Subject: Adapter card for E1.S drives

Hello,

We refurbish workstations and have many E1.S server SSDs, but no sockets for them. We need a PCIe x4 to E1.S adapter card that carries one drive in an ordinary full-height slot. We expect to sell 20,000 a year. It should leave the factory at €7 or less.

It must follow the PCIe card standard (CEM). The board must stay within 167.65 × 68.9 mm so that it can also go into low-profile machines later. Without drive or fans, no component on the board may stand more than 14.47 mm in front of it or 2.67 mm behind. Keep the card under 50 g, because we ship machines with it fitted.

The cased drive is 118.75 mm long and 33.75 mm wide. Its card edge (SFF-TA-1002 1C, 56 contacts) is 1.57 mm thick, 18.2 mm wide and 4.3 mm off the case's middle. The case ends at most 112.5 mm from that edge. Beyond it is a lug with two 2.7 mm holes, 26.8 mm apart and 3.2 mm from the drive's end. Treat the lug sizes as provisional. Plugging in takes up to 31 N, and somebody will lift the free end with 10 N before it is fixed.

The drive draws up to 25 W at 12 V and needs all four lanes. Air enters at 35 °C and moves along the card at about 1.5 m/s; it must reach both faces of the drive. Some buyers will add two 50 mm fans of their own (M3 screws on a 40 mm square) where the next slot is free.

Drives are changed a few times in the card's life, on a bench, with a small screwdriver.

The maker is an electronics assembler. Its line places parts on one face of a board only, and we can pay for four minutes of handwork a card.

Regards,
Purchasing

# The design

## What the slot and the drive ask for

The slot fixes the contact edge, its key and the bracket. The drive fixes a second set of sizes: a card edge at one end, two screw holes at the other, and a case between them.

- **Power:** 25 W / 12 V = 2.1 A.
- **Heat:** for a 15 °C rise, 25 W needs 25 / (1.15 × 1005 × 15) = 0.0014 m³/s of air. At 1.5 m/s that is a passage of about 10 cm², so both sides of the drive have to count.
- **Plugging in:** 31 N along the board, towards the bracket.
- **Mishandling:** 10 N upwards at the free end of a drive that only the socket holds.

The card carries the slot's signals and 12 V straight through. The drive runs on the slot's own 12 V, so a regulator or bridge chip would only spend the €7.

## Laying a 118.75 mm drive on a 68.9 mm card

The drive is too long to stand across the card, so it lies along it. A right-angle socket holds the middle of its card edge 3.1 mm above the board.

| Layout | At the brief's limits | Result |
|---|---|---|
| Solid board under the drive | Card edge's lower face is 3.1 − 0.8 = 2.3 mm up, and the case comes lower still | Case would strike the board, with no air under it |
| Short board with a steel tray | 118.75 × 33.75 × 0.86 mm of steel adds 27 g and saves about 4 g of board: some 56 g | Over 50 g |
| Long board with a window | Case hangs into the opening; 33 g | Chosen |

The socket could stand at either end. Near the bracket, the slot floor is 42 mm along the board from the middle of the contact edge. At the far end, with the posts just clear of the bracket's tabs, it would be about 66 mm. The bracket end gives the shorter lanes.

## Sizing the window and its rails

The window is 108 × 35.4 mm. The case has 0.8 mm free on each side and 0.4 mm at its far end. The fan holes limit the width: eight 3.2 mm holes in two 40 mm squares leave only 0.7 mm of board beside the window.

The upper rail is 5.8 mm high and the lower one 13.8 mm. Below the fan holes the lower rail keeps 9.9 mm for copper. The bar at the far end is 5.3 mm wide, which leaves 0.35 mm on each side of a post's 4.6 mm copper ring. The whole board is 134.8 × 66 mm.

The board has four layers. The signal pairs use both outer faces and need ground beneath them, so two layers are too few. Six would cost more. The 12 V runs beside the pairs on three layers. There are also two empty two-pin header sites and a bare stub beside the contact edge.

## Stopping the drive where its holes meet the posts

The socket's slot is 4.7 mm deep. Its floor is 115.55 mm from the posts, which equals the drive's length less 3.2 mm, so the drive stops with its holes over the threads. The socket sits 4.3 mm off the window's middle, as the card edge does on the drive.

The drive cannot slide in level, because the posts stand in the way of its case. It enters tilted. With 3.3 mm inserted, 2.95 mm lies beyond the slot's lead-in. The play is 1.8 − 1.57 = 0.23 mm, which allows 4.5°. I estimate that about 4° is needed, which leaves only 0.02 mm of play for the card edge's tolerance. The drive is then lowered and pushed home.

Two solder legs, each 1.4 × 0.3 mm, pass through the board. If they take the whole 31 N, the shear is 31 / 0.84 = 37 MPa. Lifting the free end is worse. About the socket's rear edge, 10 N × 124.5 mm / 7.8 mm = 160 N on the two legs. I estimate that their filled joints hold about 210 N. Inside the slot the seated card edge levers on the plastic with 10 × 114.4 / 4.35 = 260 N. A socket held by surface pads alone would put the legs' load on the copper's bond to the board.

## Fixing the far end: screws, not a latch

A latch would be quicker, but it needs its own tooling. Drives change only a few times, with a screwdriver to hand, so the €7 decides for two M2 × 4 screws.

They go into stock brass standoffs, 3.2 mm across and 6 mm high. Each has an M2 stud through the board, a thin nut behind, and solder on both faces. The 4.6 mm blind thread takes the full 4 mm screw and keeps solder out.

The lug's 2.7 mm holes leave only 1.8 mm² of post top under them. At 0.15 N m the screw pulls 0.15 / (0.2 × 0.002) = 375 N, or about 200 MPa there. The screws should only be nipped up, to a torque still to be set from the lug's material.

## Joining the card to the chassis

The bracket is one piece of 0.86 mm steel. Two tabs reach behind the board and take M3 screws 40 mm apart. At 0.5 N m each screw pulls about 830 N. The bare sheet would hold only 1.7 turns of thread, so the holes are drawn into collars 1.86 mm long with 3.7 turns. The screw tips reach 4 − 1.57 = 2.43 mm behind the board, inside the 2.67 mm limit at nominal sizes only.

## What is made and what is bought

| Piece | Material | Process at 20,000 a year | What that asks |
|---|---|---|---|
| Board | FR-4, four layers | Etched, laminated, drilled, routed, bevelled | 0.5 mm radii at inside corners |
| Bracket | DC01 steel, nickel-plated | Progressive die, tumbled, plated | One thickness, 0.8 mm bends, reliefs at the lip's ends |
| Socket with contacts | LCP, phosphor bronze | Bought | Its own holes and lands |
| Posts (2), nuts (2) | Brass | Bought | Stock sizes |
| Drive screws (2), bracket screws (2) | Steel, nickel-plated | Bought | Standard threads |
| Solder round the posts | SAC305 | Wire and iron | Copper rings |

## Order of assembly

1. Place the socket on the front face and reflow.
2. Insert the posts and tighten their nuts.
3. Solder the posts' feet, the nuts and the socket's two legs by hand.
4. Separate the board from its panel.
5. Lay it on the bracket's tabs and drive the two M3 screws.
6. Test with a drive, take it out, then run the drive screws into the posts.

## Check against the brief

| Target | Verdict |
|---|---|
| 20,000 a year | Met by the choice of processes; one die, the rest board work and stock parts |
| PCIe x4 edge, full-height bracket | Met: 1.57 mm board; key centre 59.05 mm from the bracket's outer face |
| Board within 167.65 × 68.9 mm | Met: 134.8 × 66 mm |
| 14.47 mm in front, 2.67 mm behind | Met at nominal sizes: 7.3 mm at the drive screws' heads, 2.43 mm at the bracket screws' tips. Missed at the worst: with the usual ±0.24 mm on the screw and ±0.13 mm on the board, 4.24 − 1.44 = 2.80 mm, so the screws must be ordered at most 4.1 mm long |
| Under 50 g | Met: 33 g |
| Drive fits | Not sure at the tolerances of card edge and posts: loose spacers to be worked out, then tested with a real drive |
| 31 N push | Legs 37 MPa; joints to be tested |
| 10 N lift at the free end | To be tested: 160 N against an estimated 210 N; the socket's maker must confirm the slot for 260 N |
| 25 W at 12 V | Six socket contacts carry 0.35 A each, rated 1.1 A; track heating to be tested |
| Four lanes | To be tested |
| Air on both faces | Window gives access; drive temperature to be tested |
| Two 50 mm fans | Hole pattern met; on the front face the fan nearer the bracket overlaps the socket by 0.8 mm, and both lie over the drive, so both need spacers, sized to its case; fitting with a drive in place to be tested |
| Drive change with a screwdriver | Met for the fixing: two cross-head screws; tilted entry to be tested |
| Parts placed on one face | Met: the line places only the socket, on the front |
| Four minutes of handwork | To be tested: 14 operations on posts, nuts, solder joints and screws × 10 s = 2.3 minutes, before handling and testing |
| €7 | Not costed, so prices must be had before release; served by the passive circuit, four layers, stock posts and no latch |

Weak spots still open:

- **Tilted entry is tight.** With 3.3 mm inserted, the longest case, measured level, clears the posts by only 0.05 mm, less than the studs' 0.1 mm play in their holes, and it must stay above their 0.7 mm high solder until it is pushed further in. The lug's hole sizes and places are provisional, and its height is also unconfirmed: the posts put it 2.9 mm above the middle of the card edge. Loose spacers, slipped under the lug once the drive lies flat, must be worked out in place of the fixed posts, and a real drive and socket must be tried before boards are ordered.
- **Only the two small screws hold the drive's far end down.**
- **The bracket has no vents,** so almost no air leaves through it. If the drive runs too hot, vents must go in before the die is cut.
- **The drive's own thickness** decides whether the next slot stays free.
- **The bracket's flange cannot take the 31 N.** On the bench a hand must hold the board, which the card's instructions have to say; in a computer the slot's key takes the push.

design.py (build123d, millimetres) builds the pieces and their assembly, and ends with product, the parts list, where each made piece names the folder of its shop programs. Its other words: bodies: what moves as one, the first standing still; joins: how the copies of a body hold; joints: a tree, each at 0 in the pose drawn; stops: copies that meet at the end of a range; order: each copy with the way it comes from, and how far; show: about six seconds of the product at work; stands: false if it is held, hung or bolted down; mounted: what a wall, door or bench holds; comes_out: pulls right out; part_of: the larger machine; in_place: wound, tied or threaded where it sits; yearly: how many are made in a year; spec: the ratings, loads, sizes and flows of such a product; tools: tool points with their payload.

FILE: design.py
"""PCIe x4 to E1.S adapter: a windowed card with a socket and two posts, on a full-height bracket."""
from math import cos, radians, sin, tan

from build123d import *


VOLTS, WATTS = 12, 25  # the most that a drive takes from a x4 slot

# Board: x from the PCIe CEM datum, 57.15 before the key; y up from the fingers' edge
BOARD_T = 1.57  # PCIe CEM
LEFT, RIGHT, BOTTOM, TOP = 3.2, 138, 11, 66
EAR_RIGHT, EAR_BOTTOM = 15, 6.3
KEY_X, KEY_W, KEY_DEPTH = 57.15, 1.9, 8.4  # PCIe CEM x4 card edge
EDGE_LEFT, EDGE_RIGHT = KEY_X - 12.15, KEY_X + 22.15
EDGE_CHAMFER, BEVEL, BEVEL_ANGLE = 0.5, 1.3, 20
STUB_W, STUB_GAP, STUB_BOTTOM = 8, 3.65, 7.2  # keeps the card out of a PCI slot
ROUTER_R = 0.5  # inside corners
DRIVE_Y = 42.5  # middle of the drive
WINDOW_LEFT, WINDOW_RIGHT, WINDOW_W = 24.7, 132.7, 35.4
FAN_XS, FAN_PITCH = (48.7, 100.8), 40  # two squares of holes
HOLE_D = 3.2
FAN_HOLES = [(x + i * FAN_PITCH / 2, DRIVE_Y + j * FAN_PITCH / 2) for x in FAN_XS for i in (-1, 1) for j in (-1, 1)]
SCREW_X, SCREW_Y, SCREW_PITCH = 6.4, 9.8, 40  # bracket screws
SCREW_HOLES = [(SCREW_X, SCREW_Y + i * SCREW_PITCH) for i in (0, 1)]
HEADER_PITCH, HEADER_HOLE = 2.5, 0.9  # two empty header sites
HEADER_HOLES = {"J2": [(49.85 + i * HEADER_PITCH, 11.1) for i in (0, 1)],
                "J3": [(6.2, 19.5 - i * HEADER_PITCH) for i in (0, 1)]}

# Posts: stock knurled standoffs, each drawn down by a nut and then soldered on both faces with the iron
POST_D, POST_H, RIBS, RIB_H = 3.2, 6, 18, 0.1
POST_X, POST_PITCH = (WINDOW_RIGHT + RIGHT) / 2, 26.8
POSTS = [(POST_X, DRIVE_Y + i * POST_PITCH / 2) for i in (-1, 1)]
RING_D, SOLDER_H = 4.6, 0.7  # copper ring, and the solder round a post's foot
STUD_L, STUD_HOLE, NUT_AF, NUT_H = 3, 2.2, 4, 1
M2, M2_PITCH, THREAD_DEPTH, DRILL_DEPTH = 2, 0.4, 4.6, 5.3  # full thread and core hole
M2_HEAD = (3.5, 1.3)  # across, high
M3, M3_PITCH, M3_HEAD, SCREW_L = 3, 0.5, (5, 1), 4  # both kinds of screw are this long

# Drive, SFF-TA-1006 cased E1.S: it goes in tilted over the posts, and the screws clamp the lug at its far end on them
DRIVE_L, LUG_HOLE_END = 118.75, 3.2  # from its card edge; from the lug's holes to its end
DRIVE_EDGE = POST_X + LUG_HOLE_END - DRIVE_L

# Socket, SFF-TA-1002 1C right-angle: x from its back, y from its middle, z from the board
SOCKET_AT = (14, 46.8)
SOCKET_DEEP, SOCKET_LONG, SOCKET_H = 10.5, 21.7, 5.6
SLOT_W, SLOT_H, SLOT_Z, LEAD_IN = 18.4, 1.8, 3.1, 0.35  # for a card edge of 1.57
SLOT_DEEP = SOCKET_AT[0] + SOCKET_DEEP - DRIVE_EDGE  # its floor stops the drive with the lug's holes over the posts
CONTACTS, CONTACT_PITCH, CONTACT_W = 28, 0.6, 0.2
CONTACT_YS = [((CONTACTS - 1) / 2 - i) * CONTACT_PITCH for i in range(CONTACTS)]
CONTACT_X, CONTACT_GAP = 8, 1.1  # the card edge spreads the rows by 0.47
TAIL_L, REAR_TAIL, FRONT_TAIL = 1.2, -0.6, 8.8  # middles of the tails
REAR_HEEL, FRONT_HEEL, STAND_OFF = 0.5, 3.5, 0.6  # only the tails touch the board
PIT_X, PIT_PITCH = 1.4, 5.4  # two pits in the roof
RECESSES, RECESS_DEEP = [(6, 4.5, 1.2, 0.6), (5.2, 1.8, 3, 0.8)], 0.3  # in each end: x, z, length, height
PEG_X, PEG_Y, PEG_D, PEG_HOLE, PEG_L = 0.8, 9.8, 0.9, 1, 1.2
LEG_X, LEG_Y, LEG_W, LEG_T, LEG_SLOT = 7.8, 10.3, 1.4, 0.3, (1.7, 0.6)  # hold-downs
LEG_L = 2.4  # they stand out behind the board, and are soldered there with the iron
GUARD_H = 2.5  # metal at the mouth's ends
PEG_HOLES = [(SOCKET_AT[0] + PEG_X, SOCKET_AT[1] + i * PEG_Y) for i in (-1, 1)]
LEG_HOLES = [(SOCKET_AT[0] + LEG_X, SOCKET_AT[1] + i * LEG_Y) for i in (-1, 1)]

# Bracket, PCIe CEM full height: x from its outer face, y from its front edge, z from the tongue's tip
SHEET, BEND_R, CORNER_R = 0.86, 0.8, 1
BRACKET_L, BRACKET_W = 120.02, 18.42
TONGUE_W, TONGUE_L, TIP_L, TIP_ANGLE = 10.2, 7.27, 5.07, 5
SHOULDER = (BRACKET_W - TONGUE_W) / 2
HANG_D, HANG_Z = 4.8, 13
FLANGE_L, FLANGE_FRONT, FLANGE_BACK = 11.43, 2.54, 21.59
FRONT_STEP, BACK_STEP = BRACKET_L - 7.6, BRACKET_L - 4
SCREW_SLOT_X, SCREW_SLOT_W = 5.08, 4.42  # for the chassis screw, 6-32 or M3
NOTCH_FRONT, NOTCH_BACK, NOTCH_X = 10.92, 13.97, 7.24
TAB_Y = 17.15  # the face that the board lies on
BRACKET_X = KEY_X - 59.05  # outer face to key, PCIe CEM
CARD_Z = BRACKET_L - 104.86  # flange to the fingers' edge, PCIe CEM
TAB_W, TAB_X, COLLAR_H = 7.4, SCREW_X - BRACKET_X, 1  # drawn collars with 3.7 turns of thread
TAB_ZS = [CARD_Z + y for x, y in SCREW_HOLES]
LIP_L, LIP_BOTTOM, LIP_TOP = 4.9, TAB_ZS[0] - TAB_W / 2, 111  # stiffening lip
RELIEF_W = 1  # bend reliefs at the lip's ends
RELIEF_Y = TAB_Y - BEND_R - RELIEF_W / 2
PLATE_FRONT = [(SHOULDER, TONGUE_L), (0, TONGUE_L + SHOULDER), (0, FRONT_STEP - FLANGE_FRONT), (FLANGE_FRONT, FRONT_STEP)]
PLATE_BACK = [(FLANGE_BACK, BACK_STEP), (BRACKET_W, BACK_STEP - FLANGE_BACK + BRACKET_W),
              (BRACKET_W, TONGUE_L + SHOULDER), (BRACKET_W - SHOULDER, TONGUE_L)]

CARD = Location((0, BOARD_T, CARD_Z), (90, 0, 0))
ON_CARD = CARD * Pos(0, 0, BOARD_T)
SOCKET = ON_CARD * Pos(*SOCKET_AT)
ON_FLOOR = (Align.CENTER, Align.CENTER, Align.MIN)
HANGING = (Align.CENTER, Align.CENTER, Align.MAX)


def board_outline():
    stub = EDGE_LEFT - STUB_GAP
    with BuildSketch() as outline:
        Polygon((LEFT, EAR_BOTTOM), (EAR_RIGHT, EAR_BOTTOM), (EAR_RIGHT, BOTTOM), (stub - STUB_W, BOTTOM),
                (stub - STUB_W, STUB_BOTTOM), (EDGE_LEFT, STUB_BOTTOM), (EDGE_LEFT, 0), (EDGE_RIGHT, 0),
                (EDGE_RIGHT, BOTTOM), (RIGHT, BOTTOM), (RIGHT, TOP), (LEFT, TOP), align=None)
        fillet(outline.vertices().filter_by(lambda v: abs(v.Y - BOTTOM) < 0.01 and v.X < RIGHT - 1), ROUTER_R)
        with Locations((KEY_X, 0)):
            SlotOverall(2 * KEY_DEPTH, KEY_W, rotation=90, mode=Mode.SUBTRACT)
        with Locations((EDGE_LEFT - STUB_GAP / 2, 0)):
            SlotOverall(2 * BOTTOM, STUB_GAP, rotation=90, mode=Mode.SUBTRACT)
        chamfer(outline.vertices().group_by(Axis.Y)[0], EDGE_CHAMFER)
        with Locations(((WINDOW_LEFT + WINDOW_RIGHT) / 2, DRIVE_Y)):
            RectangleRounded(WINDOW_RIGHT - WINDOW_LEFT, WINDOW_W, ROUTER_R, mode=Mode.SUBTRACT)
    return outline.sketch


def make_board():
    with BuildPart() as board:
        with BuildSketch():
            add(board_outline())
            for places, d in ((FAN_HOLES + SCREW_HOLES, HOLE_D), (POSTS, STUD_HOLE), (PEG_HOLES, PEG_HOLE),
                              (HEADER_HOLES["J2"] + HEADER_HOLES["J3"], HEADER_HOLE)):
                with Locations(*places):
                    Circle(d / 2, mode=Mode.SUBTRACT)
            with Locations(*LEG_HOLES):
                SlotOverall(*LEG_SLOT, mode=Mode.SUBTRACT)
        extrude(amount=BOARD_T)
        with BuildSketch(Plane.YZ):  # bevel on both faces of the card edge
            drop = BEVEL * tan(radians(BEVEL_ANGLE))
            Polygon((0, 0), (BEVEL, 0), (0, drop), align=None)
            Polygon((0, BOARD_T), (0, BOARD_T - drop), (BEVEL, BOARD_T), align=None)
        extrude(amount=RIGHT, mode=Mode.SUBTRACT)
    return board.part


def bent_section(*points):
    """The edge of the bracket's sheet, along a line through the inside of its bends."""
    with BuildSketch() as section:
        with BuildLine():
            FilletPolyline(*points, radius=BEND_R)
            offset(amount=SHEET, side=Side.RIGHT)
        make_face()
    return section.sketch


def rear_lip():
    """The bracket's bent rear edge, with two tabs and their tapped collars."""
    with BuildPart() as lip:
        with BuildSketch():
            add(bent_section((TAB_X + TAB_W, TAB_Y), (SHEET, TAB_Y), (SHEET, RELIEF_Y)))
        extrude(amount=LIP_TOP)
        with BuildSketch(Plane.XZ) as side:
            with Locations((0, LIP_BOTTOM)):
                Rectangle(LIP_L, LIP_TOP - LIP_BOTTOM, align=Align.MIN)
            with Locations(*[(TAB_X, z) for z in TAB_ZS]):
                Rectangle(TAB_X, TAB_W, align=(Align.MAX, Align.CENTER))
                Circle(TAB_W / 2)
            fillet(side.vertices().filter_by(lambda v: abs(v.X - LIP_L) < 0.01), CORNER_R)
        extrude(amount=-FLANGE_BACK, mode=Mode.INTERSECT)
        with Locations(*[Location((TAB_X, TAB_Y, z), (-90, 0, 0)) for z in TAB_ZS]):
            Cylinder((M3 + SHEET) / 2, SHEET + COLLAR_H, align=ON_FLOOR)
            Cylinder(M3 / 2, SHEET + COLLAR_H, align=ON_FLOOR, mode=Mode.SUBTRACT)
    return lip.part


def make_bracket():
    tip, over, lip = radians(TIP_ANGLE), BRACKET_L + 2 * SHEET, rear_lip()
    with BuildPart() as bracket:
        with BuildSketch(Plane.XZ):  # tongue's tip, plate and flange
            add(bent_section((-TIP_L * sin(tip), TIP_L * (1 - cos(tip))), (0, TIP_L), (0, BRACKET_L), (-FLANGE_L, BRACKET_L)))
        extrude(amount=-FLANGE_BACK)
        with BuildSketch(Plane.YZ) as front:
            Polygon((SHOULDER, -SHEET), *PLATE_FRONT, (FLANGE_FRONT, over), (FLANGE_BACK, over), *PLATE_BACK,
                    (BRACKET_W - SHOULDER, -SHEET), align=None)
            fillet(front.vertices().filter_by(lambda v: 0 < v.Y < BRACKET_L), CORNER_R)
            with Locations((BRACKET_W, LIP_BOTTOM - RELIEF_W / 2), (BRACKET_W, LIP_TOP + RELIEF_W / 2)):
                SlotOverall(2 * (BRACKET_W - RELIEF_Y), RELIEF_W, mode=Mode.SUBTRACT)
            with Locations((TAB_Y - BEND_R, LIP_BOTTOM)):  # the lip's bend starts here
                Rectangle(BRACKET_W, LIP_TOP - LIP_BOTTOM, align=Align.MIN, mode=Mode.SUBTRACT)
            with Locations((BRACKET_W / 2, HANG_Z)):
                Circle(HANG_D / 2, mode=Mode.SUBTRACT)
        extrude(amount=FLANGE_L, both=True, mode=Mode.INTERSECT)
        with BuildSketch(Plane.XY.offset(BRACKET_L)):
            with Locations((-SCREW_SLOT_X, FLANGE_BACK)):
                SlotCenterToCenter(2 * (FLANGE_BACK - BRACKET_W), SCREW_SLOT_W, rotation=90)
            with Locations((-FLANGE_L, (NOTCH_FRONT + NOTCH_BACK) / 2)):
                RectangleRounded(2 * (FLANGE_L - NOTCH_X), NOTCH_BACK - NOTCH_FRONT, CORNER_R / 2)
        extrude(amount=SHEET, mode=Mode.SUBTRACT)
        ends = bracket.edges().filter_by(Axis.Z).group_by(Axis.X)[0].sort_by(Axis.Y)
        tips = bracket.faces().sort_by(Axis.Z)[0].edges().sort_by(Axis.Y)
        fillet([ends[0], ends[-1], tips[0], tips[-1]], CORNER_R)
        add(lip)
    return bracket.part


def post_section():
    """A straight knurl."""
    with BuildSketch() as section:
        Polygon(*[Vector(POST_D / 2 - i % 2 * RIB_H, 0).rotate(Axis.Z, i * 180 / RIBS) for i in range(2 * RIBS)], align=None)
    return section.sketch


def make_post():
    with BuildPart() as post:
        extrude(post_section(), POST_H)
        Cylinder(M2 / 2, STUD_L, align=HANGING)
        chamfer(post.edges().sort_by(Axis.Z)[0], M2_PITCH / 2)
        with Locations((0, 0, POST_H)):
            CounterBoreHole((M2 - M2_PITCH) / 2, M2 / 2, THREAD_DEPTH, DRILL_DEPTH)
    return post.part


def make_solder_fillet():
    with BuildPart() as solder:
        Cone(RING_D / 2, POST_D / 2 + RIB_H, SOLDER_H, align=ON_FLOOR)
        extrude(post_section(), SOLDER_H, mode=Mode.SUBTRACT)
    return solder.part


def make_post_nut():
    with BuildPart() as nut:
        with BuildSketch():
            RegularPolygon(NUT_AF / 2, 6, major_radius=False, rotation=30)
            Circle(M2 / 2, mode=Mode.SUBTRACT)
        extrude(amount=NUT_H)
    return nut.part


def cross_screw(d, head_d, head_h):
    with BuildPart() as screw:
        Cylinder(head_d / 2, head_h, align=ON_FLOOR)
        fillet(screw.edges().sort_by(Axis.Z)[-1], 0.4 * head_h)
        Cylinder(d / 2, SCREW_L, align=HANGING)
        chamfer(screw.edges().sort_by(Axis.Z)[0], d / 10)
        with BuildSketch(Plane.XY.offset(head_h)):  # cross recess
            Rectangle(d, d / 4)
            Rectangle(d / 4, d)
        extrude(amount=-0.6 * head_h, mode=Mode.SUBTRACT)
    return screw.part


def make_drive_screw():
    return cross_screw(M2, *M2_HEAD)


def make_bracket_screw():
    return cross_screw(M3, *M3_HEAD)


def contact(side, *leg):
    """A spring contact of the socket: solder tail and leg, by x and height over the board; then a beam, and a tip that turns away from the card."""
    leg, nose = [(x, z + CONTACT_W / 2) for x, z in leg], SLOT_Z + side * (CONTACT_GAP + CONTACT_W) / 2
    beam = nose + side * 0.7
    with BuildPart() as strip:
        with BuildSketch(Plane.XZ):
            with BuildLine():
                FilletPolyline(*leg, (leg[-1][0], beam), (CONTACT_X - 2, beam), (CONTACT_X, nose), (CONTACT_X + 1, beam), radius=0.3)
            trace(line_width=CONTACT_W)
        extrude(amount=CONTACT_W / 2, both=True)
    return strip.part


def hold_down():
    """Solder leg of the socket; its arm guards the end of the mouth."""
    with BuildPart() as leg:
        with Locations((LEG_X, 0, -LEG_L)):
            Box(LEG_W, LEG_T, SOCKET_H + LEG_L - 0.1, align=ON_FLOOR)
        with Locations((LEG_X, 0, SLOT_Z)):
            Box(SOCKET_DEEP - LEG_X, LEG_T, GUARD_H, align=(Align.MIN, Align.CENTER, Align.CENTER))
    return leg.part


def make_socket_contacts():
    step, leg = FRONT_TAIL - TAIL_L / 2, hold_down()
    rows = [contact(1, (REAR_TAIL - TAIL_L / 2, 0), (REAR_HEEL, 0)),
            contact(-1, (step + TAIL_L, 0), (step, 0), (step - STAND_OFF, STAND_OFF), (FRONT_HEEL, STAND_OFF))]
    with BuildPart() as metal:
        with Locations(*[(0, y) for y in CONTACT_YS]):
            add(rows)
        with Locations((0, -LEG_Y), (0, LEG_Y)):
            add(leg)
    return metal.part


def make_socket():
    leg = hold_down()
    with BuildPart() as socket:
        Box(SOCKET_DEEP, SOCKET_LONG, SOCKET_H, align=(Align.MIN, Align.CENTER, Align.MIN))
        with Locations((SOCKET_DEEP, 0, SLOT_Z)):
            Box(2 * SLOT_DEEP, SLOT_W, SLOT_H, mode=Mode.SUBTRACT)
        chamfer(socket.faces().sort_by(Axis.X)[-1].inner_wires()[0].edges(), LEAD_IN)
        with Locations(*[(0, y) for y in CONTACT_YS]):  # a channel for each pair of contacts
            Box(SOCKET_DEEP - 1, CONTACT_W, SOCKET_H - 0.9, align=(Align.MIN, Align.CENTER, Align.MIN), mode=Mode.SUBTRACT)
        with Locations(*[(PIT_X, i * PIT_PITCH / 2, SOCKET_H) for i in (-1, 1)]):
            Box(1, 0.8, 0.6, align=HANGING, mode=Mode.SUBTRACT)
        for side in (-1, 1):
            with Locations((LEG_X, side * LEG_Y)):
                Box(LEG_W + 0.2, LEG_T + 0.2, SOCKET_H, align=ON_FLOOR, mode=Mode.SUBTRACT)
            add(Pos(0, side * LEG_Y) * leg, mode=Mode.SUBTRACT)
            for x, z, length, height in RECESSES:
                with Locations((x, side * SOCKET_LONG / 2, z)):
                    Box(length, 2 * RECESS_DEEP, height, mode=Mode.SUBTRACT)
            with Locations((PEG_X, side * PEG_Y)):
                Cylinder(PEG_D / 2, PEG_L, align=HANGING)
    return socket.part


if __name__ == "__main__":
    post, nut, solder = make_post(), make_post_nut(), make_solder_fillet()
    drive_screw, bracket_screw = make_drive_screw(), make_bracket_screw()
    assembly = Compound(children=[
        Location((BRACKET_X, BOARD_T - TAB_Y, 0)) * make_bracket(),  # Bracket-1
        CARD * make_board(),  # Board-1
        SOCKET * make_socket(),  # Socket-1
        SOCKET * make_socket_contacts(),  # Socket contacts-1
        *[ON_CARD * Pos(x, y) * post for x, y in POSTS],  # Post
        *[CARD * Pos(x, y, -NUT_H) * nut for x, y in POSTS],  # Post nut
        *[ON_CARD * Pos(x, y) * solder for x, y in POSTS],  # Solder fillet
        *[ON_CARD * Pos(x, y, POST_H) * drive_screw for x, y in POSTS],  # Drive screw
        *[ON_CARD * Pos(x, y) * bracket_screw for x, y in SCREW_HOLES],  # Bracket screw
    ])

SOCKET_UNIT = "E1.S socket SFF-TA-1002 1C, 56 contacts, right-angle SMT, 1.1 A a contact"
TURNS_OUT = 360 * SCREW_L / M2_PITCH
product = {
    "name": "PCIe x4 to E1.S SSD adapter card",
    "yearly": 20000,
    "pieces": {
        "Bracket": {"folder": "bracket", "material": "steel DC01", "finish": "nickel",
                    "threads": [{"male": False, "d": M3, "pitch": M3_PITCH, "from": [TAB_X, TAB_Y, z],
                                 "to": [TAB_X, TAB_Y + SHEET + COLLAR_H, z]} for z in TAB_ZS]},
        "Board": {"folder": "board", "material": "FR4", "finish": "black"},
        "Post": {"bought": "round knurled brass standoff M2 x 6 + 3, male-female, 3.2 across", "material": "brass C360", "finish": "brass",
                 "threads": [{"male": True, "d": M2, "pitch": M2_PITCH, "from": [0, 0, 0], "to": [0, 0, -STUD_L]},
                             {"male": False, "d": M2, "pitch": M2_PITCH, "from": [0, 0, POST_H], "to": [0, 0, POST_H - THREAD_DEPTH]}]},
        "Post nut": {"bought": "ISO4035 M2", "material": "brass C360", "finish": "brass"},
        "Solder fillet": {"bought": "flux-cored solder wire SAC305", "material": "tin solder", "finish": "tin", "grams": 0.02},
        "Socket": {"bought": SOCKET_UNIT, "material": "LCP V0", "finish": "#26262c plastic", "grams": 1.4},
        "Socket contacts": {"bought": SOCKET_UNIT, "material": "phosphor bronze", "finish": "tin"},  # gold where they mate
        "Drive screw": {"bought": "pan head cross screw JIS B1111 M2x4, head 3.5 x 1.3, nickel plated", "material": "steel", "finish": "nickel",
                        "threads": [{"male": True, "d": M2, "pitch": M2_PITCH, "from": [0, 0, 0], "to": [0, 0, -SCREW_L]}]},
        "Bracket screw": {"bought": "wafer head cross screw M3x4, head 5 x 1, nickel plated", "material": "steel", "finish": "nickel",
                          "threads": [{"male": True, "d": M3, "pitch": M3_PITCH, "from": [0, 0, 0], "to": [0, 0, -SCREW_L]}]},
    },
    "bodies": {"card": ["Bracket-1"], "lower screw": ["Drive screw-1"], "upper screw": ["Drive screw-2"]},
    "joins": [["Socket contacts-1", "Board-1", "solder"],
              *[[f"{piece}-{i}", "Board-1", "solder"] for piece in ("Post", "Post nut", "Solder fillet") for i in (1, 2)]],
    "joints": [{"name": name, "type": "screw", "on": "card", "moves": name, "at": [x, -POST_H, CARD_Z + y], "axis": [0, -1, 0],
                "pitch": M2_PITCH, "range": [0, TURNS_OUT], "comes_out": True} for name, (x, y) in zip(("lower screw", "upper screw"), POSTS)],
    "stops": [{"joint": "lower screw", "at": 0, "between": ["Drive screw-1", "Post-1"]},
              {"joint": "upper screw", "at": 0, "between": ["Drive screw-2", "Post-2"]}],
    "order": [
        {"group": "card", "steps": [
            {"put": ["Board-1"]},
            {"put": ["Socket-1", "Socket contacts-1"], "from": [0, -1, 0], "travel": 10},
            {"put": ["Post-1", "Post-2"], "from": [0, -1, 0], "travel": 10},
            {"put": ["Post nut-1", "Post nut-2"], "from": [0, 1, 0], "travel": 10},
            {"put": ["Solder fillet-1", "Solder fillet-2"], "in_place": "poured"}]},
        {"put": ["Bracket-1"]},
        {"put": ["@card"], "from": [0, -1, 0], "travel": 25},
        {"put": ["Bracket screw-1", "Bracket screw-2"], "from": [0, -1, 0], "travel": 20},
        {"put": ["Drive screw-1", "Drive screw-2"], "from": [0, -1, 0], "travel": 10},
    ],
    "show": [{"move": {"lower screw": 0.8 * TURNS_OUT, "upper screw": 0.8 * TURNS_OUT}, "seconds": 2},
             {"move": {"lower screw": 0, "upper screw": 0}, "seconds": 2}, {"light": True, "seconds": 2}],

    "stands": False, "mounted": ["Bracket-1"], "part_of": "computer",  # the slot holds the board too
    "spec": {
        "mates": [["Board-1", "PCIe card"], ["Bracket-1", "PCIe bracket"], ["Socket-1", "SFF-TA-1002 1C"], ["Post-1", "M2"]],
        "swap": {"pull": [0, 0, 1], "grip": "Bracket-1", "tools": True},
        "air": {"in": [1, 0, 0], "watts": WATTS, "rise": 15, "inlet": 35},  # the host's air passes round the open card
        "volts": VOLTS, "watts": WATTS, "grams": 33,  # the watts pass through to the drive; the card keeps 0.06
        "loads": [{"on": "Socket-1", "newtons": 31, "way": [-1, 0, 0]}],  # plugging the drive in; a hand on the board takes it
    },
}
